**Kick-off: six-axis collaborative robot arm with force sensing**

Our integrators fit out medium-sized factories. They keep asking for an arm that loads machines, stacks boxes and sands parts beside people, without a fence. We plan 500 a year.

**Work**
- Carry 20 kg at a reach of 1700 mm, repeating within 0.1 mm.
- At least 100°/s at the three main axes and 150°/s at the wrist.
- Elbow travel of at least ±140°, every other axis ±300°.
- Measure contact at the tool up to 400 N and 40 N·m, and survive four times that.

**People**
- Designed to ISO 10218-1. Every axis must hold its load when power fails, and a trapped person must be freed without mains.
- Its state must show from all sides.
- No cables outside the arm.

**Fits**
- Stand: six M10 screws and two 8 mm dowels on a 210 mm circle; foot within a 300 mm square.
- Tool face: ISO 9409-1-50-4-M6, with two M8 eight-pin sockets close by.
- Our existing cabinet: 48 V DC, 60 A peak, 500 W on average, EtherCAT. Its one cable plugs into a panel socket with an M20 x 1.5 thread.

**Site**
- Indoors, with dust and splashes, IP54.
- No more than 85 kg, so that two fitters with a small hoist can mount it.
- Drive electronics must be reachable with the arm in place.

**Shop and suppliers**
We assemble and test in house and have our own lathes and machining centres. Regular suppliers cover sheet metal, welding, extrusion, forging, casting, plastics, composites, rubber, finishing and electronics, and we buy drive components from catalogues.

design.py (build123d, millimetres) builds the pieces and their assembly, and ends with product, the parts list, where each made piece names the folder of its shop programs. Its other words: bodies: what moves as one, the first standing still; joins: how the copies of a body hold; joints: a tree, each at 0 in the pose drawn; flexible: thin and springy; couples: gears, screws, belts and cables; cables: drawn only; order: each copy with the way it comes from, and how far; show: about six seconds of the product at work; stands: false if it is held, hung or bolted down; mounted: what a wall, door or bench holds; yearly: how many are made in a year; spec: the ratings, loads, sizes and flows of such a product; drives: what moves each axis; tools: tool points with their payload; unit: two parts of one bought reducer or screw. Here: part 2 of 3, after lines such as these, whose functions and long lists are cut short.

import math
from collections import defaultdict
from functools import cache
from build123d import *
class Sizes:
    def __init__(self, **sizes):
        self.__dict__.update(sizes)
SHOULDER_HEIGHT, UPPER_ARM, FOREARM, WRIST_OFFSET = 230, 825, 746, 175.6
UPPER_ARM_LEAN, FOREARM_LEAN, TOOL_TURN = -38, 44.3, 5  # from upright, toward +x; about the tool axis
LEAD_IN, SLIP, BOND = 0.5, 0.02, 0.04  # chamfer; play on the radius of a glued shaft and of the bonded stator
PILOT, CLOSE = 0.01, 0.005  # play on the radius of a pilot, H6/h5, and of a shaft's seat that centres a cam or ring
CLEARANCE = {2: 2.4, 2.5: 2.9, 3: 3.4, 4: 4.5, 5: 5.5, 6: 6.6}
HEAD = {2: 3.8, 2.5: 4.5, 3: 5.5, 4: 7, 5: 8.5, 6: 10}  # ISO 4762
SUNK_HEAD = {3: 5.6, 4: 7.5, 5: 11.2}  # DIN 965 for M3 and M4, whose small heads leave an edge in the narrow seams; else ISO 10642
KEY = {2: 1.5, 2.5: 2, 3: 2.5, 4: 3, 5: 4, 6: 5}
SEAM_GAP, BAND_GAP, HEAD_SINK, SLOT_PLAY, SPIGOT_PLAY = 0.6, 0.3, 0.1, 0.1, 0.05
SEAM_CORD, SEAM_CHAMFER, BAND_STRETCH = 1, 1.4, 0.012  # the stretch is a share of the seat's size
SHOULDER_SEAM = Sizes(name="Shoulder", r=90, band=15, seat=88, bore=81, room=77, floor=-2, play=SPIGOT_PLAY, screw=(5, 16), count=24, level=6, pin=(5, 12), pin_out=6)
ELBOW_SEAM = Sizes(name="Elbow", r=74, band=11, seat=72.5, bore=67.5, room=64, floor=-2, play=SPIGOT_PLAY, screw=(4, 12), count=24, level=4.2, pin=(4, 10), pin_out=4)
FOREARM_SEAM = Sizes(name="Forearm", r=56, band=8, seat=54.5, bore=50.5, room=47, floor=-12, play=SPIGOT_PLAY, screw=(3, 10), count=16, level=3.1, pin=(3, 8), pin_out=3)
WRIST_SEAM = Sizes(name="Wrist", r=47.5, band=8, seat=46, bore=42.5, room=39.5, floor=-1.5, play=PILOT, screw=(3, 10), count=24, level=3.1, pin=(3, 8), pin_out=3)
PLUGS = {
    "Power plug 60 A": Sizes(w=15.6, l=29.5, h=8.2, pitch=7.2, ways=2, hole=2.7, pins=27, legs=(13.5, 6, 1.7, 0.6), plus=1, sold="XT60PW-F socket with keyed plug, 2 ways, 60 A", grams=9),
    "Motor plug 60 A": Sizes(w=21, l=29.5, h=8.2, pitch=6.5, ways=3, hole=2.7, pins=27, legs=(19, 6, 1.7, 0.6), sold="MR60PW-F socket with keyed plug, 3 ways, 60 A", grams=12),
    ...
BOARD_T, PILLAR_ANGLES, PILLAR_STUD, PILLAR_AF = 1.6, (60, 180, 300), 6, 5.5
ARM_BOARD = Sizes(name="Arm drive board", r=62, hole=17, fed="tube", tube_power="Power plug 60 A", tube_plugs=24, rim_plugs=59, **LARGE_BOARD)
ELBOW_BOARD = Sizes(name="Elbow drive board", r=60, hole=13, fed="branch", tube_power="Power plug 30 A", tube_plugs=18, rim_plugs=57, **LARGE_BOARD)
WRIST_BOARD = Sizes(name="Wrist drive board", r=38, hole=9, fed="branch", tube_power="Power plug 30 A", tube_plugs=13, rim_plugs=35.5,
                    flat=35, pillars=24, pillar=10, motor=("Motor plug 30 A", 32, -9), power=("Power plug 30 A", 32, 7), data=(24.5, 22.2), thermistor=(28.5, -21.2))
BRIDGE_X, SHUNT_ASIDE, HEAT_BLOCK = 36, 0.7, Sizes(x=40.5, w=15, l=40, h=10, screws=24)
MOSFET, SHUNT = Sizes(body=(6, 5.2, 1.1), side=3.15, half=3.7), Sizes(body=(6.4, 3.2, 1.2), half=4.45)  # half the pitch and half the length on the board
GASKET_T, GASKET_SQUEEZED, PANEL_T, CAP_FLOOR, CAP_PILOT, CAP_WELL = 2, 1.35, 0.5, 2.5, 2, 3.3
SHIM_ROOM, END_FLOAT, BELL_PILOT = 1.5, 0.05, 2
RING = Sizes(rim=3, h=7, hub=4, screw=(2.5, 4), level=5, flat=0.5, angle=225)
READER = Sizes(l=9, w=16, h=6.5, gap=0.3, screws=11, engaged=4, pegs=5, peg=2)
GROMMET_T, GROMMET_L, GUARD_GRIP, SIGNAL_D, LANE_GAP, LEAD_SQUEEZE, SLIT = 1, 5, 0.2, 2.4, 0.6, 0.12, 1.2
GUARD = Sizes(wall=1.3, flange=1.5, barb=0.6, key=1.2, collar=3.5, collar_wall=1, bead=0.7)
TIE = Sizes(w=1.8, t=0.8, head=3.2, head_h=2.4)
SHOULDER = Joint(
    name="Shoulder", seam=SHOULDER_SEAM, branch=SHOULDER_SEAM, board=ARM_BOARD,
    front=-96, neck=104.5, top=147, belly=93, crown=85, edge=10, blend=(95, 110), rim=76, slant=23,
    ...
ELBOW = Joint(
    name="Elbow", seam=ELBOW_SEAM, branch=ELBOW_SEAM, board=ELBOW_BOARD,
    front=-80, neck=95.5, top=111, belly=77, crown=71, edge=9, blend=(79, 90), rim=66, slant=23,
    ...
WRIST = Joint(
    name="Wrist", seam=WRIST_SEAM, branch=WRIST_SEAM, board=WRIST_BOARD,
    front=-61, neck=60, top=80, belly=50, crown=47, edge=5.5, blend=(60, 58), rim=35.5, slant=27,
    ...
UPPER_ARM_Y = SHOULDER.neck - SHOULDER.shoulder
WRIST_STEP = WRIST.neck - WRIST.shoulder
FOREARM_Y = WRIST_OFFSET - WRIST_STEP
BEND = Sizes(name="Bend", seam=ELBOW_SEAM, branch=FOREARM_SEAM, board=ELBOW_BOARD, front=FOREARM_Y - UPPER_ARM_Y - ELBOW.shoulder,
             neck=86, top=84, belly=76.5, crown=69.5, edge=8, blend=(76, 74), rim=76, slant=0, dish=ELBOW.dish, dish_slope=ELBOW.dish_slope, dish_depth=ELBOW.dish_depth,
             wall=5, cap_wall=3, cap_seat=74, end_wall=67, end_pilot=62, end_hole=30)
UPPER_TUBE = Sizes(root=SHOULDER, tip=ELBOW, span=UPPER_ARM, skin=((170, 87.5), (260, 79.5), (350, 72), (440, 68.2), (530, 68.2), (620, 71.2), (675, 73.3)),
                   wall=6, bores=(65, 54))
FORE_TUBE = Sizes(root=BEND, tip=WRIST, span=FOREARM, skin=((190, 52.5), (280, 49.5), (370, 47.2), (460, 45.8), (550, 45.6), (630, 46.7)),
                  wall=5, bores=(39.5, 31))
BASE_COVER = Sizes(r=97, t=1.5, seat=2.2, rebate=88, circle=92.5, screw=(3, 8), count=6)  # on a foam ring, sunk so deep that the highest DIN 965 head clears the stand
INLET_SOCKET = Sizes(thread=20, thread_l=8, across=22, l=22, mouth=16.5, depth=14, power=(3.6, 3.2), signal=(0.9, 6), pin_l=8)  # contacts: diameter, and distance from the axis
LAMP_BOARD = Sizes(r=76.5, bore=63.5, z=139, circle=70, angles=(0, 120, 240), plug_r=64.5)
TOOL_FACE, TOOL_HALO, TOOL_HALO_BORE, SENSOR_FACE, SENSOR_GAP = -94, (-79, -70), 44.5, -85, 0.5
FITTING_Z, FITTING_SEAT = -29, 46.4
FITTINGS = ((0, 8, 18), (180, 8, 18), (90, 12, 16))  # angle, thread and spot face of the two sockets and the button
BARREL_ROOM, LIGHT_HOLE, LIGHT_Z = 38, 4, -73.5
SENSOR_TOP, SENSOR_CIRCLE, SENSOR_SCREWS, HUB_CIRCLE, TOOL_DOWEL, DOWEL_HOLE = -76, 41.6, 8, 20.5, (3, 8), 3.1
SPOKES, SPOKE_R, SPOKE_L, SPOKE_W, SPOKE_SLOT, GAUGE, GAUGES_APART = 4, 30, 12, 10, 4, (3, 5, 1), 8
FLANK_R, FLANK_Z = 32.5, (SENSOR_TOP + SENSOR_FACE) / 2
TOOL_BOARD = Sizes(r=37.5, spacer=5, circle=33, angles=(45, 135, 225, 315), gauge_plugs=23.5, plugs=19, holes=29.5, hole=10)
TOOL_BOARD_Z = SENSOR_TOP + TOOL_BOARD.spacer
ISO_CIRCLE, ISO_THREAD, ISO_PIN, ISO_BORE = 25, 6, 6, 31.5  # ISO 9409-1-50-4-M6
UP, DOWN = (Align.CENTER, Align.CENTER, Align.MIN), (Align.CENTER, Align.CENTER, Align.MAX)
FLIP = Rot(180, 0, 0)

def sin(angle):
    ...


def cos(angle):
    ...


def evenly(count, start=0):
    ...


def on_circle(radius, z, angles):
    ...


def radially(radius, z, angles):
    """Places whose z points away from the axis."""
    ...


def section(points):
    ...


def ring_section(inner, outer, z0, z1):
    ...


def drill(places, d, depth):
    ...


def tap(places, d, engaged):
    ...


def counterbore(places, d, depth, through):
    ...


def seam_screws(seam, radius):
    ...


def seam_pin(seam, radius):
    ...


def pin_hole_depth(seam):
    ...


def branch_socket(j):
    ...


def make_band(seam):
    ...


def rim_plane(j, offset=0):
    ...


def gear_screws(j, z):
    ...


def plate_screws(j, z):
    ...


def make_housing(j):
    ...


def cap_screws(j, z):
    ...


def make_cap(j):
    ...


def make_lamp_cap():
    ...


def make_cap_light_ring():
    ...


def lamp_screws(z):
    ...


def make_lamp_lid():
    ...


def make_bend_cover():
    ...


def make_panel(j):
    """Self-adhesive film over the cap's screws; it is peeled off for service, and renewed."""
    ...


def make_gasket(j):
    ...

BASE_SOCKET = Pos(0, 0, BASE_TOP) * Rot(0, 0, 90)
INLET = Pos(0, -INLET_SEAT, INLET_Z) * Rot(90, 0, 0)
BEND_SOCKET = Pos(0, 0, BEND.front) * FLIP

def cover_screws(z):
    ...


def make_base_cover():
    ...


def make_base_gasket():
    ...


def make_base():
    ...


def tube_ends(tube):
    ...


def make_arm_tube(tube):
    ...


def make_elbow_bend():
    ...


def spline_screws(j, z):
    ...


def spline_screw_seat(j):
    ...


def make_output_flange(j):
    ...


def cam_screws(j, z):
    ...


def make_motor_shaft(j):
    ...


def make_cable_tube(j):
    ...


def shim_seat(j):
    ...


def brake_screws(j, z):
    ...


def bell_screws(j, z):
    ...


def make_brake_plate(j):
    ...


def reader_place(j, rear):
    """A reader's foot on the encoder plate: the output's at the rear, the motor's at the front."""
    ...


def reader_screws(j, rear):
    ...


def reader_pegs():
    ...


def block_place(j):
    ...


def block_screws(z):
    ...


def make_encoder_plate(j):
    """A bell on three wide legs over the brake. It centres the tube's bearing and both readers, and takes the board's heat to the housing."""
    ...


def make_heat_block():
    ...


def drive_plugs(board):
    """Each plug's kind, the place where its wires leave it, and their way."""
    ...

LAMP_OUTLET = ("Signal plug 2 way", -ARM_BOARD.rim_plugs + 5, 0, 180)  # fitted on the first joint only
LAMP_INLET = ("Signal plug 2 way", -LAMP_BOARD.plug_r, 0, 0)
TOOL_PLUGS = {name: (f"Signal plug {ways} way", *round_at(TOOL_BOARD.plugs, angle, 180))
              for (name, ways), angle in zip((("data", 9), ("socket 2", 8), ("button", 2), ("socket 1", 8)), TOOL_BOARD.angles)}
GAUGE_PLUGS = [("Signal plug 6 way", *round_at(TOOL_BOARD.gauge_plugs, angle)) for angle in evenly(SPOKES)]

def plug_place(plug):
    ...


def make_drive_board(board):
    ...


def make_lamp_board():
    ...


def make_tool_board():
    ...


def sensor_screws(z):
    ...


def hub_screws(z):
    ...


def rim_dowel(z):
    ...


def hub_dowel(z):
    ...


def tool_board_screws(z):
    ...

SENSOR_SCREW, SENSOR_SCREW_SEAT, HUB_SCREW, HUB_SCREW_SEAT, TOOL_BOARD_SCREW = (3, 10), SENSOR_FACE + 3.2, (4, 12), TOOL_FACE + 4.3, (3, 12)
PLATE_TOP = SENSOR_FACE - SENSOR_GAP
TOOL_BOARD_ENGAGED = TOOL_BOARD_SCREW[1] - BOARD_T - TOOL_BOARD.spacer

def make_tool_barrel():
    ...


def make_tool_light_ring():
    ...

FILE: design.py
def sensor_profile():
    pilot, hub = ISO_BORE / 2 - SPIGOT_PLAY, SPOKE_R - SPOKE_L / 2 - 0.5
    return [(pilot, PLATE_TOP - 2, LEAD_IN), (pilot, PLATE_TOP), (hub, PLATE_TOP), (hub, SENSOR_FACE), (WRIST_SEAM.r, SENSOR_FACE, 0.3), (WRIST_SEAM.r, TOOL_HALO[0], 0.3),
            (BARREL_ROOM - SPIGOT_PLAY, TOOL_HALO[0]), (BARREL_ROOM - SPIGOT_PLAY, SENSOR_TOP, 0.3)]


def window_path():
    """The middle of the slot between two spokes: in along one, round the hub, and out along the next."""
    side, root, tip = (SPOKE_W + SPOKE_SLOT) / 2, SPOKE_R - (SPOKE_L - SPOKE_SLOT) / 2, SPOKE_R + (SPOKE_L - SPOKE_SLOT) / 2
    return (tip, side), (root, side), (side, root), (side, tip)


def window_outline():
    first, start, end, last = window_path()
    with BuildSketch() as window:
        SlotArc(RadiusArc(start, end, -math.hypot(*start)), SPOKE_SLOT)
        for a, b in ((first, start), (end, last)):
            SlotArc(Line(a, b), SPOKE_SLOT)
    return window.sketch


@cache
def make_sensor_flexure():
    outside, window = sensor_profile(), window_outline()
    with BuildPart() as flexure:
        revolve(section([(0, outside[0][1]), *outside, (0, SENSOR_TOP)]), Axis.Z)
        with BuildSketch(Plane.XY.offset(PLATE_TOP)):
            with PolarLocations(0, SPOKES):
                add(window)
        extrude(amount=SENSOR_TOP - PLATE_TOP, dir=(0, 0, 1), mode=Mode.SUBTRACT)
        counterbore(sensor_screws(SENSOR_FACE), SENSOR_SCREW[0], SENSOR_SCREW_SEAT - SENSOR_FACE, TOOL_HALO[0] - SENSOR_FACE)
        drill(hub_screws(PLATE_TOP), HUB_SCREW[0], SENSOR_TOP - PLATE_TOP)
        drill(rim_dowel(SENSOR_FACE), DOWEL_HOLE, TOOL_HALO[0] - SENSOR_FACE)
        drill(hub_dowel(PLATE_TOP), TOOL_DOWEL[0], TOOL_DOWEL[1] / 2)
        tap(tool_board_screws(SENSOR_TOP), TOOL_BOARD_SCREW[0], TOOL_BOARD_ENGAGED)
    return flexure.part


def tool_plate_profile():
    return [(WRIST_SEAM.r, TOOL_FACE, LEAD_IN), (WRIST_SEAM.r, PLATE_TOP, 0.3)], [(ISO_BORE / 2, PLATE_TOP, 0.3), (ISO_BORE / 2, TOOL_FACE, LEAD_IN)]


@cache
def make_tool_plate():
    thick = PLATE_TOP - TOOL_FACE
    with BuildPart() as plate:
        revolve(section(sum(tool_plate_profile(), [])), Axis.Z)
        drill(on_circle(ISO_CIRCLE, PLATE_TOP, evenly(4, 45)), ISO_THREAD, thick)  # ISO 9409-1-50-4-M6; a tool's screws may go in 8 deep
        drill(on_circle(ISO_CIRCLE, PLATE_TOP, [0]), ISO_PIN, thick)
        drill([hub_dowel(PLATE_TOP)[0] * FLIP], DOWEL_HOLE, TOOL_DOWEL[1] / 2 + 0.5)
        counterbore(hub_screws(TOOL_FACE), HUB_SCREW[0], HUB_SCREW_SEAT - TOOL_FACE, thick)
    return plate.part


# ---- Bought parts of a joint, in the joint's frame
def pitch_r(j):
    return j.gear * 1.27  # the gear's size is its pitch circle in tenths of an inch


def o_ring_r(size):
    return sum(size) / 2


def o_ring_groove(size, face, way):
    r, cord = o_ring_r(size), size[1]
    return ring_section(r - 0.7 * cord, r + 0.7 * cord, face, face + way * 0.78 * cord)


def flexspline_flange(j):
    return j.gear_seat - j.gear / 8


@cache
def make_flexspline(j):
    r, wall, clamp, mouth = pitch_r(j), j.gear / 50, j.spline_r + 0.5, j.spline_face + 2
    with BuildPart() as hat:
        revolve(section([(r - wall, mouth), (r, mouth), (r, j.gear_seat - 1 - wall), (clamp, j.gear_seat - 1 - wall), (clamp, flexspline_flange(j)), (j.gear_r, flexspline_flange(j)),
                         (j.gear_r, j.gear_seat, 0.3), (clamp, j.gear_seat), (clamp, j.gear_seat - 1), (r - wall, j.gear_seat - 1, 0.5)]), Axis.Z)
        revolve(o_ring_groove(j.o_rings[0], j.gear_seat, -1), Axis.Z, mode=Mode.SUBTRACT)
        drill(gear_screws(j, flexspline_flange(j)), CLEARANCE[j.gear_screw[0]], j.gear_t)
    return hat.part


def raceway(j, r):
    """The vee in which the crossed rollers run, from the rear to the front."""
    middle, size = (flexspline_flange(j) + j.gear_seat - j.gear_t) / 2, j.gear / 9
    return [(r, middle + size), (r + size, middle), (r, middle - size)]


@cache
def make_output_bearing_outer(j):
    front, rear, bore = j.gear_seat - j.gear_t, flexspline_flange(j), j.spline_r + 0.2
    with BuildPart() as ring:
        revolve(section([(bore, front), (j.gear_r, front, 0.3), (j.gear_r, rear), (bore, rear), *raceway(j, bore)]), Axis.Z)
        drill(gear_screws(j, front), CLEARANCE[j.gear_screw[0]], j.gear_t)
    return ring.part


@cache
def make_output_bearing_inner(j):
    front, rear, bore = j.spline_face + j.spline_l, flexspline_flange(j) - 0.5, pitch_r(j) + 3
    with BuildPart() as ring:
        revolve(section([(bore, front), (bore, rear), (j.spline_r, rear), *raceway(j, j.spline_r), (j.spline_r, front)]), Axis.Z)
    return ring.part


@cache
def make_circular_spline(j):
    bore, rear = pitch_r(j) + 0.2, j.spline_face + j.spline_l
    with BuildPart() as ring:
        revolve(section([(bore, j.spline_face), (j.spline_r, j.spline_face, 0.3), (j.spline_r, rear, 0.3), (bore, rear)]), Axis.Z)
        revolve(o_ring_groove(j.o_rings[1], j.spline_face, 1), Axis.Z, mode=Mode.SUBTRACT)
        drill(spline_screws(j, j.spline_face), j.spline_screw[0], j.spline_l - 2)
    return ring.part


@cache
def make_wave_generator(j):
    r, hub, pilot, front = pitch_r(j) - j.gear / 50 - 0.1, j.front_seal[0] / 2, j.seal[0] / 2, j.spline_face + 2
    race = [(0.86 * r, front), (0.86 * r, front + 1), (0.94 * r, front + 1), (0.94 * r, front)]  # of its thin ball bearing
    with BuildPart() as cam:
        revolve(section([(j.shaft_bore, j.cam_nose), (hub, j.cam_nose, LEAD_IN), (hub, front), *race, (r, front, 0.3), (r, front + j.cam_l, 0.3),
                         (pilot, front + j.cam_l, LEAD_IN), (pilot, j.shaft_nose), (j.shaft_bore, j.shaft_nose)]), Axis.Z)
        counterbore(cam_screws(j, j.cam_nose), j.cam_screw[0], j.cam_screw_seat - j.cam_nose, j.shaft_nose - j.cam_nose)
    return cam.part


@cache
def make_stator(j):
    with BuildPart() as stack:
        revolve(section([(j.air_gap_r, j.stack), (j.motor_r, j.stack, 0.3), (j.motor_r, j.stack_end, 0.3), (j.air_gap_r, j.stack_end)]), Axis.Z)
        with Locations(*on_circle(j.air_gap_r, j.stack, evenly(j.slots))):
            Box(2.4, 1.2, j.stack_l, align=UP, mode=Mode.SUBTRACT)  # slot mouths
    return stack.part


@cache
def make_windings(j):
    inner, edge = j.air_gap_r + 1.3, 0.2 * j.winding_l
    with BuildPart() as windings:
        for face, way in ((j.stack, -1), (j.stack_end, 1)):
            end = face + way * j.winding_l
            revolve(section([(inner, face), (j.winding_r, face), (j.winding_r, end, edge), (inner, end, edge)]), Axis.Z)
    return windings.part


@cache
def make_rotor(j):
    outer = j.air_gap_r - 0.6
    with BuildPart() as rotor:
        revolve(section([(j.rotor_bore, j.stack - 2, LEAD_IN), (outer, j.stack - 2), (outer, j.stack_end + 2), (j.rotor_bore, j.stack_end + 2, LEAD_IN)]), Axis.Z)
        with Locations(*on_circle(outer, j.stack - 2, evenly(j.poles))):
            Box(outer - j.rotor_bore, 0.5, j.stack_l + 4, align=UP, mode=Mode.SUBTRACT)  # between the magnets
    return rotor.part


def ball_track(radii, width, r):
    middle, ball = width / 2, (radii[1] - radii[0]) / 4
    return [(r, middle + ball), (r + ball, middle + ball / 2), (r + ball, middle - ball / 2), (r, middle - ball)]


@cache
def make_bearing_inner(radii, width):
    bore, r, edge = radii[0], radii[0] + 0.4 * (radii[1] - radii[0]), min(LEAD_IN, width / 12)
    with BuildPart() as ring:
        revolve(section([(bore, 0, edge), (bore, width, edge), (r, width), *ball_track(radii, width, r), (r, 0)]), Axis.Z)
    return ring.part


@cache
def make_bearing_outer(radii, width):
    outer, r, seal = radii[1], radii[0] + 0.4 * (radii[1] - radii[0]) + 0.1, 0.25 * (radii[1] - radii[0])
    with BuildPart() as ring:
        revolve(section([(outer, 0, 0.3), (outer, width, 0.3), (r + seal, width), (r, width - 1), *ball_track(radii, width, r), (r, 1), (r + seal, 0)]), Axis.Z)
    return ring.part


@cache
def make_bearing_shim(j):
    """The wave generator pulls the shaft either way, with up to 420 N, so the rear bearing is shimmed and not sprung."""
    with BuildPart() as shim:
        revolve(ring_section(j.bearing_r[1] - 1.6, j.bearing_r[1] - 0.1, j.plate_pilot + j.bearing_w, shim_seat(j) - END_FLOAT), Axis.Z)
    return shim.part


@cache
def make_lip_seal(size):
    shaft, outer, width = size[0] / 2, size[1] / 2, size[2]
    lip = (outer - shaft) / 3
    with BuildPart() as seal:
        revolve(section([(shaft + 0.4, 0), (outer, 0, 0.3), (outer, width), (outer - lip / 2, width), (outer - lip / 2, width / 4), (shaft + lip, width / 4),
                         (shaft + lip, width - 0.5), (shaft + 0.4, width - 0.5), (shaft - 0.1, 0.65 * width), (shaft + 0.4, 0.4 * width)]), Axis.Z)
    return seal.part


@cache
def make_o_ring(size):
    with BuildPart() as ring:
        Torus(o_ring_r(size), size[1] / 2)
    return ring.part


def disc_r(j):
    return j.brake_circle - j.brake_screw[0] - 0.5


@cache
def make_brake(j):
    """Coil body, armature, three sleeves and the counter plate."""
    bore, rear = j.bearing_r[0] + 1, j.brake + j.brake_l
    with BuildPart() as brake:
        revolve(section([(bore, j.brake), (j.brake_r, j.brake, 0.3), (j.brake_r, j.disc - 2.4), (j.brake_r - 1, j.disc - 2.4), (j.brake_r - 1, j.disc - 2.1),
                         (j.brake_r, j.disc - 2.1), (j.brake_r, j.disc - 0.1), (bore, j.disc - 0.1)]), Axis.Z)
        revolve(ring_section(bore, j.brake_r, rear - 2, rear), Axis.Z)
        with Locations(*brake_screws(j, j.disc - 1)):
            Cylinder(j.brake_screw[0], rear - j.disc, align=UP)
        drill(brake_screws(j, rear), CLEARANCE[j.brake_screw[0]], j.brake_l)
    return brake.part


@cache
def make_brake_disc(j):
    with BuildSketch(Plane.XY.offset(j.disc)) as square:
        Rectangle(j.square + 0.1, j.square + 0.1)
        Circle(j.bearing_r[0] - 0.3, mode=Mode.INTERSECT)
    with BuildPart() as disc:
        revolve(ring_section(0, disc_r(j), j.disc, j.disc + 3), Axis.Z)
        extrude(square.sketch, amount=3, mode=Mode.SUBTRACT)
    return disc.part


def ring_screw(bore):
    """The mouth of the set screw's thread."""
    return radially(bore + RING.hub, RING.level, [0])[0]


@cache
def make_encoder_ring(j, bore):
    hub = bore + RING.hub
    with BuildPart() as ring:
        revolve(section([(bore, 0), (j.ring_r, 0), (j.ring_r, RING.rim), (hub, RING.rim), (hub, RING.h, 0.3), (bore, RING.h)]), Axis.Z)
        drill([ring_screw(bore)], RING.screw[0], RING.hub + 1)
    return ring.part


@cache
def make_reader():
    with BuildPart() as reader:
        Box(READER.l, READER.w, READER.h, align=UP)
        chamfer(reader.edges().filter_by(Axis.Z), 1)
        drill([Pos(0, side * READER.screws / 2, 0) * FLIP for side in (-1, 1)], 2, 5.5)
        with Locations(*reader_pegs()):
            Cylinder(READER.peg / 2 - PILOT, READER.peg, align=DOWN)
    return reader.part


# The four leads of the harness: which plug each goes to, and its finish
LEADS = {"plus": ("power", "red silicone"), "minus": ("power", "black silicone"), "bus": ("data", "green rubber"), "rails": ("data", "grey rubber")}


def lead_d(j, lead):
    return j.wire_d if LEADS[lead][0] == "power" else SIGNAL_D


def lead_offset(plug, lead):
    """Where a lead leaves a plug, across its mouth: red at the pin marked +, the bus at ways 1 to 4, the small rails at 6 to 9."""
    p = PLUGS[plug[0]]
    return p.pitch * ({"bus": -2.5, "rails": 2.5}.get(lead) or p.plus * {"plus": 0.5, "minus": -0.5}[lead])


def lane(j, lead):
    """A lead's place in the bundle that runs through the tube, on the side of its plug. The power leads lie against the data leads."""
    kind, half = LEADS[lead][0], (j.wire_d + LANE_GAP) / 2
    side = -1 if kind == "power" else 1
    return side * math.copysign(half, lead_offset(drive_plugs(j.board)[f"tube {kind}"], lead)), side * lead_d(j, lead) / 2


def groove_d(j, lead):
    return round(lead_d(j, lead) * (1 - LEAD_SQUEEZE), 1)


def lead_grooves(j, top, depth):
    """Cuts a groove for each lead, and the slit by which they go in from the side."""
    for lead in LEADS:
        drill([Pos(*lane(j, lead), top)], groove_d(j, lead), depth)
    with Locations((-(j.wire_d + LANE_GAP) / 2, 0, top)):
        Box(2 * j.board.hole, SLIT, depth, align=(Align.MIN, Align.CENTER, Align.MAX), mode=Mode.SUBTRACT)


def collar_outline(j, grow=0):
    r = groove_d(j, "plus") / 2 + GUARD.collar_wall + grow
    return j.wire_d + LANE_GAP + 2 * r, j.wire_d + 2 * r, r


@cache
def make_wire_guard(j):
    """A cup that snaps into the board's hole and hangs free in the turning tube. Its collar clamps the leads, so that twist and pull stay off the plugs.
    z = 0 is the board's underside."""
    throat, hole, flare, top = j.tube_bore - 0.6, j.board.hole, j.tube_end - j.board_z + 0.6, BOARD_T + 0.8
    seat = [(hole + GUARD.barb, -0.7), (hole + GUARD.barb, 0), (hole + GUARD_GRIP, 0), (hole + GUARD_GRIP, BOARD_T), (hole + GUARD.flange, BOARD_T), (hole + GUARD.flange, top)]
    inside = [(hole - GUARD.wall, top, 1.2), (hole - GUARD.wall, 0.9), (throat - GUARD.wall, flare + 1), (throat - GUARD.wall, -j.guard_depth, 0.5), (0, -j.guard_depth)]
    with BuildPart() as guard:
        revolve(section([(0, j.collar), (throat, j.collar, 0.5), (throat, flare), *seat, *inside]), Axis.Z)
        with Locations((-hole, 0, 0)):
            Cylinder(GUARD.key, BOARD_T, align=UP)
        for grow, height in ((0, j.collar - j.guard_end), (0.4, GUARD.bead)):  # the collar, and the bead that keeps the tie on it
            with BuildSketch(Plane.XY.offset(j.guard_end)):
                RectangleRounded(*collar_outline(j, grow))
            extrude(amount=height)
        lead_grooves(j, top, top - j.guard_end)
    return guard.part


@cache
def make_cable_tie(j):
    """Drawn tight into the guard's collar, and cut off flush."""
    with BuildPart() as tie:
        with BuildSketch():
            RectangleRounded(*collar_outline(j, TIE.t - GUARD_GRIP))
            RectangleRounded(*collar_outline(j, -GUARD_GRIP), mode=Mode.SUBTRACT)
        extrude(amount=TIE.w / 2, both=True)
        with Locations((0, collar_outline(j)[1] / 2, 0)):
            Box(TIE.head, TIE.head_h - GUARD_GRIP, TIE.head, align=(Align.CENTER, Align.MIN, Align.CENTER))
    return tie.part


@cache
def make_grommet(j):
    """Grips the harness where it leaves the output flange: the tube's bore squeezes it shut."""
    r = j.tube_bore
    with BuildPart() as grommet:
        revolve(section([(0, GROMMET_L), (r + GUARD_GRIP, GROMMET_L, 0.3), (r + GUARD_GRIP, 0), (r + 1.5, 0), (r + 1.5, -GROMMET_T), (0, -GROMMET_T)]), Axis.Z)
        lead_grooves(j, GROMMET_L, GROMMET_L + GROMMET_T)
    return grommet.part


@cache
def make_gap_pad():
    """Dispensed on the block; drawn as it has set round the board's parts."""
    gap, row = ARM_BOARD.pillar - HEAT_BLOCK.h, BRIDGE_X - HEAT_BLOCK.x
    with BuildPart() as pad:
        Box(HEAT_BLOCK.w, HEAT_BLOCK.l, gap, align=UP)
        with Locations((row, 0, gap)), GridLocations(0, 2 * MOSFET.side, 1, 6):
            Box(*MOSFET.body, align=DOWN, mode=Mode.SUBTRACT)
        with Locations((row + MOSFET.half + SHUNT.half, -SHUNT_ASIDE * MOSFET.side, gap)), GridLocations(0, 4 * MOSFET.side, 1, 3):
            Box(*SHUNT.body, align=DOWN, mode=Mode.SUBTRACT)
    return pad.part


@cache
def make_pillar(d, length):
    with BuildPart() as pillar:
        with BuildSketch():
            RegularPolygon(PILLAR_AF / 2, 6, major_radius=False, rotation=30)
        extrude(amount=length)
        Cylinder(d / 2, PILLAR_STUD, align=DOWN)
        drill([Pos(0, 0, length)], d, PILLAR_STUD + 1)
    return pillar.part


@cache
def make_spacer():
    with BuildPart() as spacer:
        revolve(ring_section(1.6, 3, 0, TOOL_BOARD.spacer), Axis.Z)
    return spacer.part


@cache
def make_plug(name):
    """The board's socket and the lead's plug, which pulls out of it, as one piece"""
    p = PLUGS[name]
    with BuildPart() as plug:
        with Locations((-0.3 * p.l, 0, 0)):
            Box(0.7 * p.l, p.w, p.h, align=(Align.MAX, Align.CENTER, Align.MIN))  # socket
        chamfer(plug.edges().filter_by(Axis.X).group_by(Axis.Y)[0].sort_by(Axis.Z)[-1], p.h / 4)  # its key
        with Locations((0, 0, p.h / 2)):
            Box(0.4 * p.l, p.w - 1, p.h - 1, align=(Align.MAX, Align.CENTER, Align.CENTER))  # plug
    return plug.part


# ---- Bought fittings
@cache
def make_inlet():
    """Shell, insert and contacts as one piece"""
    s = INLET_SOCKET
    shell, mouth, floor = s.across / 2 - 0.2, s.mouth / 2, s.l - s.depth
    latch = [(mouth, s.l - 4), (mouth + 0.8, s.l - 4), (mouth + 0.8, s.l - 6), (mouth, s.l - 6)]  # the groove that the plug's claws lock in
    with BuildPart() as inlet:
        with BuildSketch():
            RegularPolygon(s.across / 2, 6, major_radius=False)
        extrude(amount=5)
        revolve(section([(0, -s.thread_l), (s.thread / 2, -s.thread_l, LEAD_IN), (s.thread / 2, 0), (shell, 0), (shell, s.l, 1), (mouth, s.l, LEAD_IN), *latch, (mouth, floor), (0, floor)]), Axis.Z)
        with Locations((mouth, 0, floor)):  # key
            Box(2, 2, s.pin_l, align=UP)
        for (d, r), angles in ((s.power, (0, 180)), (s.signal, [side + angle for side in (90, 270) for angle in (-36, -12, 12, 36)])):
            with Locations(*on_circle(r, floor, angles)):
                Cylinder(d / 2, s.pin_l, align=UP)
    return inlet.part


FITTING_DEPTH = 12


@cache
def make_tool_socket():
    with BuildPart() as fitting:
        revolve(section([(0, -FITTING_DEPTH), (4, -FITTING_DEPTH), (4, 0), (8, 0), (8, 1.2, 0.4), (4, 1.2), (4, 12, 0.6), (2.8, 12), (2.8, 9), (0, 9)]), Axis.Z)
        with BuildSketch():  # hexagon on its collar
            RegularPolygon(5.5, 6, major_radius=False)
        extrude(amount=4)
    return fitting.part


@cache
def make_button():
    with BuildPart() as button:
        revolve(section([(0, -FITTING_DEPTH), (6, -FITTING_DEPTH), (6, 0), (7.5, 0), (7.5, 2, 0.8), (5, 2), (5, 1.5), (4.6, 1.5), (4.6, 2.6, 0.4), (0, 2.6)]), Axis.Z)
    return button.part


@cache
def make_gauge():
    with BuildPart() as gauge:  # with its potting
        Box(*GAUGE, align=UP)
    return gauge.part


def top_gauges():
    """On the spoke along x: at the hub and at the rim."""
    return [Pos(SPOKE_R + side * GAUGES_APART / 2, 0, SENSOR_TOP) for side in (-1, 1)]


def flank_gauges():
    return [Pos(FLANK_R, side * SPOKE_W / 2, FLANK_Z) * Rot(-side * 90, 0, 0) for side in (-1, 1)]


@cache
def make_window_potting():
    """Soft gel that shuts a window of the flexure against what comes in by the tool's holes. It is poured up to the flank gauges' upper edges."""
    window, gauge, floor, (behind, ahead) = window_outline(), make_gauge(), SENSOR_FACE + 0.5, flank_gauges()
    with BuildPart() as gel:
        with BuildSketch(Plane.XY.offset(floor)):
            add(window)
        extrude(amount=FLANK_Z + GAUGE[1] / 2 - floor, dir=(0, 0, 1))
        with Locations(ahead, Rot(0, 0, 360 / SPOKES) * behind):
            add(gauge, mode=Mode.SUBTRACT)
    return gel.part


def key_recess(size, depth):
    with BuildPart() as recess:
        with BuildSketch():
            RegularPolygon(size / 2, 6, major_radius=False)
        extrude(amount=-depth)
    return recess.part


@cache
def make_cap_screw(d, length):
    with BuildPart() as screw:
        revolve(section([(0, -length), (d / 2, -length, 0.1 * d), (d / 2, 0), (HEAD[d] / 2, 0), (HEAD[d] / 2, d, 0.1 * d), (0, d)]), Axis.Z)
        recess = key_recess(KEY[d], 0.55 * d)
        with Locations((0, 0, d)):
            add(recess, mode=Mode.SUBTRACT)
    return screw.part


@cache
def make_sunk_screw(d, length):
    with BuildPart() as screw:
        revolve(section([(0, -length), (d / 2, -length, 0.1 * d), (d / 2, (d - SUNK_HEAD[d]) / 2), (SUNK_HEAD[d] / 2, 0), (0, 0)]), Axis.Z)
        add(key_recess({3: 2, 4: 2.5, 5: 3}[d], 0.4 * d), mode=Mode.SUBTRACT)
    return screw.part


@cache
def make_set_screw(d, length):
    with BuildPart() as screw:
        revolve(section([(0, -length), (d / 2, -length, 0.12 * d), (d / 2, 0), (0, 0)]), Axis.Z)
        add(key_recess(0.52 * d, 0.6 * d), mode=Mode.SUBTRACT)
    return screw.part


@cache
def make_tapping_screw():
    with BuildPart() as screw:
        revolve(section([(0, -6.5), (0.25, -6.5), (1.1, -4.8), (1.1, 0), (2.1, 0), (2.1, 1.8, 0.7), (0, 1.8)]), Axis.Z)
        with Locations(Pos(0, 0, 1.8), Pos(0, 0, 1.8) * Rot(0, 0, 90)):
            Box(2, 0.5, 2, mode=Mode.SUBTRACT)
    return screw.part


@cache
def make_pin(d, length):
    with BuildPart() as pin:
        revolve(section([(0, 0), (d / 2, 0, 0.1 * d), (d / 2, length, 0.1 * d), (0, length)]), Axis.Z)
    return pin.part


# ---- Frames of the joints and links
def frame(origin, x, z):
    return Plane(origin, x, z).location


UPPER_WAY, FORE_WAY = Vector(sin(UPPER_ARM_LEAN), 0, cos(UPPER_ARM_LEAN)), Vector(sin(FOREARM_LEAN), 0, cos(FOREARM_LEAN))
J1 = frame((0, 0, SHOULDER_HEIGHT), (0, 1, 0), (0, 0, 1))
J2 = frame((0, UPPER_ARM_Y, SHOULDER_HEIGHT), UPPER_WAY, (0, 1, 0))
J3 = frame(J2.position + UPPER_WAY * UPPER_ARM, -UPPER_WAY, (0, 1, 0))
KNEE = frame(J3.position + Vector(0, FOREARM_Y - UPPER_ARM_Y, 0), FORE_WAY, (0, -1, 0))
J4 = frame(KNEE.position + FORE_WAY * FOREARM, -FORE_WAY, (0, -1, 0))
J5 = frame(J4.position + Vector(0, WRIST_STEP, 0), (0, -1, 0), (-1, 0, 0))
J6 = frame(J5.position + Vector(WRIST_STEP, 0, 0), (-1, 0, 0), (0, 0, 1))
TOOL = Pos(J6.position) * Pos(0, 0, WRIST.shoulder) * Rot(0, 0, TOOL_TURN)

# Each axis: its size and frame, the body of its housing, and the body and socket that its output flange sits in.
# zero: the turn from this pose to the controller's zero, where the arm stands straight up and the harness lies untwisted; travel counts from there, either way
AXES = {
    "J1": Sizes(size=SHOULDER, at=J1, case="shoulder", out="base", socket=BASE_SOCKET, zero=0, travel=360),
    "J2": Sizes(size=SHOULDER, at=J2, case="upper arm", out="shoulder", socket=J1 * branch_socket(SHOULDER), zero=-UPPER_ARM_LEAN, travel=360),
    "J3": Sizes(size=ELBOW, at=J3, case="upper arm", out="forearm", socket=KNEE * BEND_SOCKET, zero=UPPER_ARM_LEAN - FOREARM_LEAN, travel=165),
    "J4": Sizes(size=WRIST, at=J4, case="forearm", out="wrist 1", socket=J5 * branch_socket(WRIST), zero=90 - FOREARM_LEAN, travel=360),
    "J5": Sizes(size=WRIST, at=J5, case="wrist 1", out="wrist 2", socket=J6 * branch_socket(WRIST), zero=-90, travel=360),
    "J6": Sizes(size=WRIST, at=J6, case="wrist 2", out="tool", socket=TOOL, zero=-TOOL_TURN, travel=360),
}


def twist(axis):
    """Of the harness in this pose: the grommet's angle to the wire guard."""
    return axis.zero if axis.size is SHOULDER else -axis.zero


def grommet_place(axis):
    return axis.at * Pos(0, 0, axis.size.flange_hub) * Rot(0, 0, twist(axis))


# ---- Where every copy sits, what it is joined to, and the order in which it goes in
PLACES, BODIES, JOINS, HARDWARE, BANDS = defaultdict(list), defaultdict(list, base=[]), [], {}, []


def point(at, x=0, y=0, z=0):
    return [round(v, 3) for v in (at * Pos(x, y, z)).position]


def way(at, x=0, y=0, z=0):
    return [round(v, 6) for v in ((at * Pos(x, y, z)).position - at.position).normalized()]


def fit(name, body, *places):
    first = len(PLACES[name])
    PLACES[name] += places
    copies = [f"{name}-{first + k + 1}" for k in range(len(places))]
    BODIES[body] += copies
    return copies


def join(copies, to, how):
    JOINS.extend([copy, to[0], how] for copy in copies)
    return copies


def put(copies, at, side=1, travel=300):
    return {"put": copies, "from": way(at, z=side), "travel": travel}


def group(name, steps, at, side=1, travel=300):
    return [{"group": name, "steps": steps}, put([f"@{name}"], at, side, travel)]


def hardware(kind, standard, size, body, places):
    name = f"{kind} {'M' * (kind != 'Pin')}{size[0]:g}x{size[1]}"
    HARDWARE[name] = {"bought": f"{standard} {name.split()[-1]}"}
    return fit(name, body, *places)


def screws(size, body, at, places, travel=300):
    return put(hardware("Screw", "ISO4762", size, body, [at * place for place in places]), at * places[0], 1, travel)


def sunk_screws(size, body, places):
    return hardware("Sunk screw", "ISO10642", size, body, places) if size[0] > 4 else fit("Sunk screw M{}x{}".format(*size), body, *places)


def pin_step(seam, body, at, spigot):
    place = at * seam_pin(seam, seam.bore - pin_hole_depth(seam))[0]
    return put(join(hardware("Pin", "ISO2338", seam.pin, body, [place]), spigot, "press"), place, 1, 20)


def seam_seal(seam, body, at):
    """The O-ring in the corner of a socket."""
    return put(fit(f"O-ring {2 * (seam.bore - SEAM_CORD):g}x{SEAM_CORD}", body, at * Pos(0, 0, seam.floor + 0.4 * SEAM_CORD)), at, 1, 30)


def close_seam(seam, body, at, owner):
    """The radial screws of a seam; its band is stretched over them at the end."""
    BANDS.extend(join(fit(f"{seam.name} band", body, at), owner, "press"))  # it holds by its stretch, between two shoulders
    places = [at * place for place in seam_screws(seam, seam.seat - HEAD_SINK)]
    return [put([copy], place, 1, 20) for copy, place in zip(sunk_screws(seam.screw, body, places), places)]


def plugged(board, body, at, plugs):
    """The step that solders sockets to a board."""
    return put(join([fit(plug[0], body, at * plug_place(plug))[0] for plug in plugs], board, "solder"), at, 1, 20)


def set_screw(body, ring_at, bore):
    """The step that locks an encoder ring on its flat."""
    place = ring_at * ring_screw(bore) * Pos(0, 0, RING.screw[1] - RING.hub - RING.flat)
    return put(hardware("Set screw", "ISO4026", RING.screw, body, [place]), place, 1, 20)


def pillars(d, length, body, at, places):
    return put(fit(f"Pillar M{d}x{length}", body, *[at * place for place in places]), at)

def module(name):
    """The steps that build one joint."""
    axis = AXES[name]
    j, at, case, out, rotor = axis.size, axis.at, axis.case, axis.out, f"{name} rotor"
    turned = axis.socket * Pos(0, 0, -j.shoulder)
    part = lambda piece, body, place=at: fit(f"{j.name} {piece}", body, place)
    level = lambda z: at * Pos(0, 0, z)
    o_ring = lambda size, body, z: fit(f"O-ring {size[0]}x{size[1]:g}", body, level(z))

    axis.housing, shaft = part("housing", case), part("motor shaft", rotor)
    front_bearing = join(part("bearing outer ring", case, level(j.bearing_seat)), axis.housing, "press") + join(part("bearing inner ring", rotor, level(j.bearing_seat)), shaft, "press")
    rear_bearing = part("bearing outer ring", case, level(j.plate_pilot)) + join(part("bearing inner ring", rotor, level(j.plate_pilot)), shaft, "press")
    axis.stator, axis.rotor = join(part("stator", case), axis.housing, "glue"), join(part("rotor", rotor), shaft, "glue")
    # The stator is bonded into the hot housing. The seal goes in after the shaft, over a thimble, so that a sleeve can back the front bearing's inner ring
    steps = [put(axis.housing, at), put(axis.stator + part("windings", case), at), put(front_bearing, at),
             *group(f"{name} shaft", [put(shaft, at), put(axis.rotor, at), put(rear_bearing, at)], at),
             put(part("bearing shim", case), at), put(part("brake plate", case), at), screws(j.plate_screw, case, at, plate_screws(j, j.bell_foot)),
             put(join(part("shaft seal", case, level(j.gear_seat + j.seal[2]) * FLIP), axis.housing, "press"), at, -1)]

    axis.cam, axis.flexspline, axis.spline = part("wave generator", rotor), part("flexspline", case), part("circular spline", out, turned)
    gear = axis.cam + axis.flexspline + part("output bearing outer ring", case) + part("output bearing inner ring", out, turned) + axis.spline
    steps += [put(o_ring(j.o_rings[0], case, j.gear_seat - 0.39 * j.o_rings[0][1]), at, -1), put(gear, at, -1),
              screws(j.gear_screw, case, at, gear_screws(j, j.gear_seat - j.gear_t)), screws(j.cam_screw, rotor, at, cam_screws(j, j.cam_screw_seat)),
              put(o_ring(j.o_rings[1], out, j.spline_face + 0.39 * j.o_rings[1][1]), at, -1)]

    flange, axis.tube = part("output flange", out, turned), part("cable tube", out, turned)  # the glue cures in a jig that holds the tube's journal on the flange's axis
    output = [put(flange, at), put(join(part("front seal", out, level(j.flange_floor)), flange, "press"), at), put(join(axis.tube, flange, "glue"), at),
              pin_step(j.seam, out, axis.socket, flange)]
    steps += [*group(f"{name} output", output, at, -1), screws(j.spline_screw, out, turned, spline_screws(j, spline_screw_seat(j)))]

    # All behind the brake plate is screwed, and comes off in the reverse order to free the brake, the flange and the gear
    plate = part("encoder plate", case)
    tube_bearing = join(part("tube bearing outer ring", case, level(j.encoder_plate)), plate, "press") + part("tube bearing inner ring", out, level(j.encoder_plate))
    readers = [put(plate, at), put(tube_bearing, at, -1)]
    for rear in (True, False):
        readers += [put(fit("Encoder reader", case, at * reader_place(j, rear)), at, 1 if rear else -1, 40), screws((2, j.bell_t + READER.engaged), case, at, reader_screws(j, rear), 40)]
    if j is not WRIST:
        block_at = at * block_place(j)
        block = fit("Heat block", case, block_at)
        readers += [put(block, at, 1, 20), screws((3, 14), case, block_at, [place * FLIP for place in block_screws(-j.bell_t)], 40),
                    put(join(fit("Gap pad", case, block_at * Pos(0, 0, HEAT_BLOCK.h)), block, "glue"), at, 1, 20)]
    motor_ring, output_ring = level(j.motor_ring + RING.h) * Rot(0, 0, RING.angle) * FLIP, turned * Pos(0, 0, j.output_ring) * Rot(0, 0, RING.angle)
    steps += [put(part("brake", case) + part("brake disc", rotor), at), screws(j.brake_screw, case, at, brake_screws(j, j.brake + j.brake_l)),
              put(part("motor encoder ring", rotor, motor_ring), at), set_screw(rotor, motor_ring, j.motor_ring_bore),
              *group(f"{name} readers", readers, at), screws(j.bell_screw, case, at, bell_screws(j, j.bell_top)),
              put(part("output encoder ring", out, output_ring), at), set_screw(out, output_ring, j.output_ring_bore),
              pillars(3, j.board.pillar, case, at, cap_screws(j, j.bell_top))]

    axis.board_at = level(j.board_z)
    axis.board = fit(j.board.name, case, axis.board_at)
    plugs = [plug for use, plug in drive_plugs(j.board).items() if (name, use) != ("J6", "tube power")] + [LAMP_OUTLET] * (name == "J1")
    return steps + [*group(f"{name} board", [put(axis.board, at), plugged(axis.board, case, axis.board_at, plugs)], at), pillars(3, j.cap_pillar, case, at, cap_screws(j, j.board_z + BOARD_T)),
                    seam_seal(j.branch, case, at * branch_socket(j))]


def clamp_harness(name):
    """The finished leads are fed through the tube, plugs and all; guard and grommet go onto them from the side."""
    axis = AXES[name]
    j, at = axis.size, axis.at
    guard = join(fit(f"{j.name} wire guard", axis.case, axis.board_at), axis.board, "snap")
    tie = join(fit("Large cable tie" if j is SHOULDER else "Small cable tie", axis.case, axis.board_at * Pos(0, 0, j.collar - GUARD.collar / 2)), guard, "clamp")
    grommet = join(fit(f"{j.name} grommet", axis.out, grommet_place(axis)), axis.tube, "press")
    return [*group(f"{name} guard", [put(guard, at), {"put": tie, "in_place": "tied"}], at, 1, 60), put(grommet, at, -1, 20)]


def fasten_cap(j, body, at, cap, panel):
    return [screws((3, 8), body, at, cap_screws(j, j.cap_seat + CAP_FLOOR), 50), put(join(fit(panel, body, at * Pos(0, 0, j.top - j.dish_depth)), cap, "glue"), at, 1, 20)]


LAMPS = J1 * Pos(0, 0, LAMP_BOARD.z) * FLIP


def stick_gasket(j, body, at, housing):
    lean = Pos(GASKET_SQUEEZED / 2 * sin(j.slant) / cos(j.slant), 0, 0)  # centres its square edge on the slanted seam
    return put(join(fit(f"{j.name} gasket", body, at * rim_plane(j).location * lean), housing, "glue"), at, 1, 120)


def close_joint(name):
    axis = AXES[name]
    j, at, body = axis.size, axis.at, axis.case
    steps = [stick_gasket(j, body, at, axis.housing)]
    if name == "J1":
        cap, board = fit("Lamp lid", body, at), fit("Lamp board", body, LAMPS)
        ring = join(fit("Cap light ring", body, at), cap, "glue")
        lid = [put(cap, at), *group("lamps", [put(board, LAMPS), plugged(board, body, LAMPS, [LAMP_INLET])], LAMPS, 1, 30),
               put(fit("Lamp screw", body, *[at * place for place in lamp_screws(LAMP_BOARD.z - BOARD_T)]), at, -1, 30),
               put(ring, at, -1, 40), put(join(fit("Lamp cap", body, at), ring, "glue"), at, -1, 40)]
        steps += group("lid", lid, at, 1, 120)
    else:
        cap = fit(f"{j.name} cap", body, at)
        steps += [put(cap, at, 1, 120)]
    return steps + fasten_cap(j, body, at, cap, f"{j.name} panel")


def joint_group(name):
    """The first joint gets its leads later, from the base's socket."""
    return {"group": name, "steps": module(name) + (clamp_harness(name) if name != "J1" else [])}


def arm_tube(name, tube, body, at):
    copy = fit(name, body, at)
    return {"group": name.lower() + " tube", "steps": [put(copy, at), *[pin_step(seam, body, at * end, copy) for seam, end in tube_ends(tube)]]}


TOOL_BOARD_AT = TOOL * Pos(0, 0, TOOL_BOARD_Z)
FITTING_PLACES = [TOOL * radially(FITTING_SEAT, FITTING_Z, [angle])[0] for angle, _, _ in FITTINGS]
SPOKE_PLACES = [TOOL * Rot(0, 0, angle) for angle in evenly(SPOKES)]


def tool_end(barrel_copy):
    board, flexure, plate = fit("Tool board", "tool", TOOL_BOARD_AT), fit("Sensor flexure", "tool", TOOL), fit("Tool plate", "tool", TOOL)
    dowel = lambda place, to: put(join(hardware("Pin", "ISO2338", TOOL_DOWEL, "tool", [TOOL * place * Pos(0, 0, -TOOL_DOWEL[1] / 2)]), to, "press"), TOOL, -1, 20)
    potting = join(fit("Window potting", "tool", *SPOKE_PLACES), flexure, "glue")
    gauges = join(fit("Strain gauge", "tool", *[spoke * place for spoke in SPOKE_PLACES for place in top_gauges() + flank_gauges()]), flexure, "glue")
    rim_seal = fit(f"O-ring {2 * BARREL_ROOM}x{SEAM_CORD}", "tool", TOOL * Pos(0, 0, TOOL_HALO[0] + 0.4 * SEAM_CORD))
    # The board is screwed to the flexure and its gauges plugged in on the bench. The other leads have loops, so that they are plugged in below the barrel's mouth
    sensor = [put(flexure, TOOL), dowel(hub_dowel(PLATE_TOP)[0], flexure), put(gauges, TOOL, 1, 20),
              {"put": potting, "in_place": "poured"}, put(rim_seal, TOOL, 1, 20), put(fit("Spacer M3x5", "tool", *[TOOL * place for place in tool_board_screws(SENSOR_TOP)]), TOOL, 1, 20),
              *group("tool board", [put(board, TOOL), plugged(board, "tool", TOOL_BOARD_AT, [*TOOL_PLUGS.values(), *GAUGE_PLUGS])], TOOL, 1, 20),
              screws(TOOL_BOARD_SCREW, "tool", TOOL, tool_board_screws(TOOL_BOARD_Z + BOARD_T), 20)]
    return [put(barrel_copy, TOOL), *[put(fit(name, "tool", place), place, 1, 30) for name, place in zip(("Tool socket", "Tool socket", "Guiding button"), FITTING_PLACES)],
            put(join(fit("Tool light ring", "tool", TOOL), barrel_copy, "glue"), TOOL, -1, 20), dowel(rim_dowel(TOOL_HALO[0])[0], barrel_copy),
            *group("sensor", sensor, TOOL, -1, 40), screws(SENSOR_SCREW, "tool", TOOL, sensor_screws(SENSOR_SCREW_SEAT), 20),
            put(plate, TOOL, -1, 20), screws(HUB_SCREW, "tool", TOOL, hub_screws(HUB_SCREW_SEAT), 20), seam_seal(WRIST_SEAM, "tool", TOOL)]


def close_base():
    cover_at = Pos(0, 0, BASE_COVER.seat - BASE_COVER.t)
    cover = fit("Base cover", "base", cover_at)
    gasket = join(fit("Base gasket", "base", Pos(0, 0, BASE_COVER.seat)), cover, "glue")
    held_by = sunk_screws(BASE_COVER.screw, "base", [cover_at * place for place in cover_screws(HEAD_SINK)])
    return [*group("sole", [put(cover, cover_at), put(gasket, cover_at, 1, 20)], cover_at, -1, 20), put(held_by, cover_at, -1, 20)]


def build_order():
    base, bend, barrel_copy = fit("Base", "base", Location()), fit("Elbow bend", "forearm", KNEE), fit("Tool barrel", "tool", TOOL)
    modules = {name: joint_group(name) for name in AXES}
    housing = {name: axis.housing for name, axis in AXES.items()}
    upper_root, upper_tip = J2 * branch_socket(SHOULDER), J3 * branch_socket(ELBOW)
    fore_root, fore_tip = KNEE * branch_socket(BEND), J4 * branch_socket(WRIST)
    output_seam = lambda name, owner: close_seam(AXES[name].size.seam, AXES[name].out, AXES[name].socket, owner)
    upper_arm = [modules["J2"], put(["@J2"], J2), arm_tube("Upper arm", UPPER_TUBE, "upper arm", upper_root), put(["@upper arm tube"], upper_root, 1, 40),
                 *close_seam(SHOULDER_SEAM, "upper arm", upper_root, housing["J2"]),
                 modules["J3"], put(["@J3"], upper_tip, -1, 40), *close_seam(ELBOW_SEAM, "upper arm", upper_tip, housing["J3"])]
    forearm = [put(bend, KNEE), seam_seal(ELBOW_SEAM, "forearm", KNEE * BEND_SOCKET),
               arm_tube("Forearm", FORE_TUBE, "forearm", fore_root), put(["@forearm tube"], fore_root, 1, 40),
               *close_seam(FOREARM_SEAM, "forearm", fore_root, bend),
               modules["J4"], put(["@J4"], fore_tip, -1, 40), *close_seam(WRIST_SEAM, "forearm", fore_tip, housing["J4"])]
    join(["Forearm-1"], bend, "glue")
    order = [{"put": base}, put(fit("Cable inlet", "base", INLET), INLET, 1, 50), seam_seal(SHOULDER_SEAM, "base", BASE_SOCKET),
             modules["J1"], put(["@J1"], J1, 1, 40), *output_seam("J1", base), *clamp_harness("J1"), *close_base(),
             *group("upper arm", upper_arm, J2, 1, 40), *output_seam("J2", housing["J1"]),
             *group("forearm", forearm, J3, -1, 40), *output_seam("J3", bend),
             modules["J5"], put(["@J5"], J4, -1, 30), *output_seam("J4", housing["J5"]),
             modules["J6"], put(["@J6"], J5, -1, 30), *output_seam("J5", housing["J6"]),
             *group("tool end", tool_end(barrel_copy), J6, -1, 30), *output_seam("J6", barrel_copy)]
    cover = fit("Bend cover", "forearm", KNEE)
    order += [stick_gasket(BEND, "forearm", KNEE, bend), put(cover, KNEE, 1, 30), *fasten_cap(BEND, "forearm", KNEE, cover, "Elbow panel")]
    for name in AXES:
        order += close_joint(name)
    return order + [{"put": [band], "in_place": "opened"} for band in BANDS]  # closed rings, stretched over the arm and never cut


ORDER = build_order()

if __name__ == "__main__":
    assembly = Compound(children=[
        *[at * make_base() for at in PLACES["Base"]],  # Base
        *[at * make_elbow_bend() for at in PLACES["Elbow bend"]],  # Elbow bend
        *[at * make_tool_barrel() for at in PLACES["Tool barrel"]],  # Tool barrel
        *[at * make_reader() for at in PLACES["Encoder reader"]],  # Encoder reader
        *[at * make_heat_block() for at in PLACES["Heat block"]],  # Heat block
        *[at * make_gap_pad() for at in PLACES["Gap pad"]],  # Gap pad
        *[at * make_drive_board(ARM_BOARD) for at in PLACES["Arm drive board"]],  # Arm drive board
        *[at * make_drive_board(ELBOW_BOARD) for at in PLACES["Elbow drive board"]],  # Elbow drive board
        *[at * make_drive_board(WRIST_BOARD) for at in PLACES["Wrist drive board"]],  # Wrist drive board
        *[at * make_arm_tube(UPPER_TUBE) for at in PLACES["Upper arm"]],  # Upper arm
        *[at * make_arm_tube(FORE_TUBE) for at in PLACES["Forearm"]],  # Forearm
        *[at * make_inlet() for at in PLACES["Cable inlet"]],  # Cable inlet
        *[at * make_base_cover() for at in PLACES["Base cover"]],  # Base cover
        *[at * make_base_gasket() for at in PLACES["Base gasket"]],  # Base gasket
        *[at * make_tool_board() for at in PLACES["Tool board"]],  # Tool board
        *[at * make_sensor_flexure() for at in PLACES["Sensor flexure"]],  # Sensor flexure
        *[at * make_tool_plate() for at in PLACES["Tool plate"]],  # Tool plate
        *[at * make_window_potting() for at in PLACES["Window potting"]],  # Window potting
        *[at * make_tool_socket() for at in PLACES["Tool socket"]],  # Tool socket
        *[at * make_button() for at in PLACES["Guiding button"]],  # Guiding button
        *[at * make_tool_light_ring() for at in PLACES["Tool light ring"]],  # Tool light ring
        *[at * make_cable_tie(SHOULDER) for at in PLACES["Large cable tie"]],  # Large cable tie
        *[at * make_cable_tie(WRIST) for at in PLACES["Small cable tie"]],  # Small cable tie
        *[at * make_gauge() for at in PLACES["Strain gauge"]],  # Strain gauge
        *[at * make_spacer() for at in PLACES["Spacer M3x5"]],  # Spacer M3x5
        *[at * make_bend_cover() for at in PLACES["Bend cover"]],  # Bend cover
        *[at * make_gasket(BEND) for at in PLACES["Bend gasket"]],  # Bend gasket
        *[at * make_lamp_lid() for at in PLACES["Lamp lid"]],  # Lamp lid
        *[at * make_lamp_board() for at in PLACES["Lamp board"]],  # Lamp board
        *[at * make_cap_light_ring() for at in PLACES["Cap light ring"]],  # Cap light ring
        *[at * make_tapping_screw() for at in PLACES["Lamp screw"]],  # Lamp screw
        *[at * make_lamp_cap() for at in PLACES["Lamp cap"]],  # Lamp cap
        *[at * make_housing(SHOULDER) for at in PLACES["Shoulder housing"]],  # Shoulder housing
        *[at * make_motor_shaft(SHOULDER) for at in PLACES["Shoulder motor shaft"]],  # Shoulder motor shaft
        *[at * make_bearing_outer(SHOULDER.bearing_r, SHOULDER.bearing_w) for at in PLACES["Shoulder bearing outer ring"]],  # Shoulder bearing outer ring
        *[at * make_bearing_inner(SHOULDER.bearing_r, SHOULDER.bearing_w) for at in PLACES["Shoulder bearing inner ring"]],  # Shoulder bearing inner ring
        *[at * make_stator(SHOULDER) for at in PLACES["Shoulder stator"]],  # Shoulder stator
        *[at * make_rotor(SHOULDER) for at in PLACES["Shoulder rotor"]],  # Shoulder rotor
        *[at * make_windings(SHOULDER) for at in PLACES["Shoulder windings"]],  # Shoulder windings
        *[at * make_bearing_shim(SHOULDER) for at in PLACES["Shoulder bearing shim"]],  # Shoulder bearing shim
        *[at * make_brake_plate(SHOULDER) for at in PLACES["Shoulder brake plate"]],  # Shoulder brake plate
        *[at * make_lip_seal(SHOULDER.seal) for at in PLACES["Shoulder shaft seal"]],  # Shoulder shaft seal
        *[at * make_wave_generator(SHOULDER) for at in PLACES["Shoulder wave generator"]],  # Shoulder wave generator
        *[at * make_flexspline(SHOULDER) for at in PLACES["Shoulder flexspline"]],  # Shoulder flexspline
        *[at * make_circular_spline(SHOULDER) for at in PLACES["Shoulder circular spline"]],  # Shoulder circular spline
        *[at * make_output_bearing_outer(SHOULDER) for at in PLACES["Shoulder output bearing outer ring"]],  # Shoulder output bearing outer ring
        *[at * make_output_bearing_inner(SHOULDER) for at in PLACES["Shoulder output bearing inner ring"]],  # Shoulder output bearing inner ring
        *[at * make_output_flange(SHOULDER) for at in PLACES["Shoulder output flange"]],  # Shoulder output flange
        *[at * make_cable_tube(SHOULDER) for at in PLACES["Shoulder cable tube"]],  # Shoulder cable tube
        *[at * make_lip_seal(SHOULDER.front_seal) for at in PLACES["Shoulder front seal"]],  # Shoulder front seal
        *[at * make_grommet(SHOULDER) for at in PLACES["Shoulder grommet"]],  # Shoulder grommet
        *[at * make_encoder_plate(SHOULDER) for at in PLACES["Shoulder encoder plate"]],  # Shoulder encoder plate
        *[at * make_bearing_outer(SHOULDER.tube_bearing_r, SHOULDER.tube_bearing_w) for at in PLACES["Shoulder tube bearing outer ring"]],  # Shoulder tube bearing outer ring
        *[at * make_bearing_inner(SHOULDER.tube_bearing_r, SHOULDER.tube_bearing_w) for at in PLACES["Shoulder tube bearing inner ring"]],  # Shoulder tube bearing inner ring
        *[at * make_brake(SHOULDER) for at in PLACES["Shoulder brake"]],  # Shoulder brake
        *[at * make_brake_disc(SHOULDER) for at in PLACES["Shoulder brake disc"]],  # Shoulder brake disc
        *[at * make_encoder_ring(SHOULDER, SHOULDER.motor_ring_bore) for at in PLACES["Shoulder motor encoder ring"]],  # Shoulder motor encoder ring
        *[at * make_encoder_ring(SHOULDER, SHOULDER.output_ring_bore) for at in PLACES["Shoulder output encoder ring"]],  # Shoulder output encoder ring
        *[at * make_wire_guard(SHOULDER) for at in PLACES["Shoulder wire guard"]],  # Shoulder wire guard
        *[at * make_gasket(SHOULDER) for at in PLACES["Shoulder gasket"]],  # Shoulder gasket
        *[at * make_panel(SHOULDER) for at in PLACES["Shoulder panel"]],  # Shoulder panel
        *[at * make_cap(SHOULDER) for at in PLACES["Shoulder cap"]],  # Shoulder cap
        *[at * make_housing(ELBOW) for at in PLACES["Elbow housing"]],  # Elbow housing
        *[at * make_motor_shaft(ELBOW) for at in PLACES["Elbow motor shaft"]],  # Elbow motor shaft
        *[at * make_bearing_outer(ELBOW.bearing_r, ELBOW.bearing_w) for at in PLACES["Elbow bearing outer ring"]],  # Elbow bearing outer ring
        *[at * make_bearing_inner(ELBOW.bearing_r, ELBOW.bearing_w) for at in PLACES["Elbow bearing inner ring"]],  # Elbow bearing inner ring
        *[at * make_stator(ELBOW) for at in PLACES["Elbow stator"]],  # Elbow stator
        *[at * make_rotor(ELBOW) for at in PLACES["Elbow rotor"]],  # Elbow rotor
        *[at * make_windings(ELBOW) for at in PLACES["Elbow windings"]],  # Elbow windings
        *[at * make_bearing_shim(ELBOW) for at in PLACES["Elbow bearing shim"]],  # Elbow bearing shim
        *[at * make_brake_plate(ELBOW) for at in PLACES["Elbow brake plate"]],  # Elbow brake plate
        *[at * make_lip_seal(ELBOW.seal) for at in PLACES["Elbow shaft seal"]],  # Elbow shaft seal
        *[at * make_wave_generator(ELBOW) for at in PLACES["Elbow wave generator"]],  # Elbow wave generator
        *[at * make_flexspline(ELBOW) for at in PLACES["Elbow flexspline"]],  # Elbow flexspline
        *[at * make_circular_spline(ELBOW) for at in PLACES["Elbow circular spline"]],  # Elbow circular spline
        *[at * make_output_bearing_outer(ELBOW) for at in PLACES["Elbow output bearing outer ring"]],  # Elbow output bearing outer ring
        *[at * make_output_bearing_inner(ELBOW) for at in PLACES["Elbow output bearing inner ring"]],  # Elbow output bearing inner ring
        *[at * make_output_flange(ELBOW) for at in PLACES["Elbow output flange"]],  # Elbow output flange
        *[at * make_cable_tube(ELBOW) for at in PLACES["Elbow cable tube"]],  # Elbow cable tube
        *[at * make_lip_seal(ELBOW.front_seal) for at in PLACES["Elbow front seal"]],  # Elbow front seal
        *[at * make_grommet(ELBOW) for at in PLACES["Elbow grommet"]],  # Elbow grommet
        *[at * make_encoder_plate(ELBOW) for at in PLACES["Elbow encoder plate"]],  # Elbow encoder plate
        *[at * make_bearing_outer(ELBOW.tube_bearing_r, ELBOW.tube_bearing_w) for at in PLACES["Elbow tube bearing outer ring"]],  # Elbow tube bearing outer ring
        *[at * make_bearing_inner(ELBOW.tube_bearing_r, ELBOW.tube_bearing_w) for at in PLACES["Elbow tube bearing inner ring"]],  # Elbow tube bearing inner ring
        *[at * make_brake(ELBOW) for at in PLACES["Elbow brake"]],  # Elbow brake
        *[at * make_brake_disc(ELBOW) for at in PLACES["Elbow brake disc"]],  # Elbow brake disc
        *[at * make_encoder_ring(ELBOW, ELBOW.motor_ring_bore) for at in PLACES["Elbow motor encoder ring"]],  # Elbow motor encoder ring
        *[at * make_encoder_ring(ELBOW, ELBOW.output_ring_bore) for at in PLACES["Elbow output encoder ring"]],  # Elbow output encoder ring
        *[at * make_wire_guard(ELBOW) for at in PLACES["Elbow wire guard"]],  # Elbow wire guard
        *[at * make_panel(ELBOW) for at in PLACES["Elbow panel"]],  # Elbow panel
        *[at * make_gasket(ELBOW) for at in PLACES["Elbow gasket"]],  # Elbow gasket
        *[at * make_cap(ELBOW) for at in PLACES["Elbow cap"]],  # Elbow cap
        *[at * make_housing(WRIST) for at in PLACES["Wrist housing"]],  # Wrist housing
        *[at * make_motor_shaft(WRIST) for at in PLACES["Wrist motor shaft"]],  # Wrist motor shaft
        *[at * make_bearing_outer(WRIST.bearing_r, WRIST.bearing_w) for at in PLACES["Wrist bearing outer ring"]],  # Wrist bearing outer ring
        *[at * make_bearing_inner(WRIST.bearing_r, WRIST.bearing_w) for at in PLACES["Wrist bearing inner ring"]],  # Wrist bearing inner ring
        *[at * make_stator(WRIST) for at in PLACES["Wrist stator"]],  # Wrist stator
        *[at * make_rotor(WRIST) for at in PLACES["Wrist rotor"]],  # Wrist rotor
        *[at * make_windings(WRIST) for at in PLACES["Wrist windings"]],  # Wrist windings
        *[at * make_bearing_shim(WRIST) for at in PLACES["Wrist bearing shim"]],  # Wrist bearing shim
        *[at * make_brake_plate(WRIST) for at in PLACES["Wrist brake plate"]],  # Wrist brake plate
        *[at * make_lip_seal(WRIST.seal) for at in PLACES["Wrist shaft seal"]],  # Wrist shaft seal
        *[at * make_wave_generator(WRIST) for at in PLACES["Wrist wave generator"]],  # Wrist wave generator
        *[at * make_flexspline(WRIST) for at in PLACES["Wrist flexspline"]],  # Wrist flexspline
        *[at * make_circular_spline(WRIST) for at in PLACES["Wrist circular spline"]],  # Wrist circular spline
        *[at * make_output_bearing_outer(WRIST) for at in PLACES["Wrist output bearing outer ring"]],  # Wrist output bearing outer ring
        *[at * make_output_bearing_inner(WRIST) for at in PLACES["Wrist output bearing inner ring"]],  # Wrist output bearing inner ring
        *[at * make_output_flange(WRIST) for at in PLACES["Wrist output flange"]],  # Wrist output flange
        *[at * make_cable_tube(WRIST) for at in PLACES["Wrist cable tube"]],  # Wrist cable tube
        *[at * make_lip_seal(WRIST.front_seal) for at in PLACES["Wrist front seal"]],  # Wrist front seal
        *[at * make_grommet(WRIST) for at in PLACES["Wrist grommet"]],  # Wrist grommet
        *[at * make_encoder_plate(WRIST) for at in PLACES["Wrist encoder plate"]],  # Wrist encoder plate
        *[at * make_bearing_outer(WRIST.tube_bearing_r, WRIST.tube_bearing_w) for at in PLACES["Wrist tube bearing outer ring"]],  # Wrist tube bearing outer ring
        *[at * make_bearing_inner(WRIST.tube_bearing_r, WRIST.tube_bearing_w) for at in PLACES["Wrist tube bearing inner ring"]],  # Wrist tube bearing inner ring
        *[at * make_brake(WRIST) for at in PLACES["Wrist brake"]],  # Wrist brake
        *[at * make_brake_disc(WRIST) for at in PLACES["Wrist brake disc"]],  # Wrist brake disc
        *[at * make_encoder_ring(WRIST, WRIST.motor_ring_bore) for at in PLACES["Wrist motor encoder ring"]],  # Wrist motor encoder ring
        *[at * make_encoder_ring(WRIST, WRIST.output_ring_bore) for at in PLACES["Wrist output encoder ring"]],  # Wrist output encoder ring
        *[at * make_wire_guard(WRIST) for at in PLACES["Wrist wire guard"]],  # Wrist wire guard
        *[at * make_gasket(WRIST) for at in PLACES["Wrist gasket"]],  # Wrist gasket
        *[at * make_cap(WRIST) for at in PLACES["Wrist cap"]],  # Wrist cap
        *[at * make_panel(WRIST) for at in PLACES["Wrist panel"]],  # Wrist panel
        *[at * make_band(SHOULDER_SEAM) for at in PLACES["Shoulder band"]],  # Shoulder band
        *[at * make_band(ELBOW_SEAM) for at in PLACES["Elbow band"]],  # Elbow band
        *[at * make_band(FOREARM_SEAM) for at in PLACES["Forearm band"]],  # Forearm band
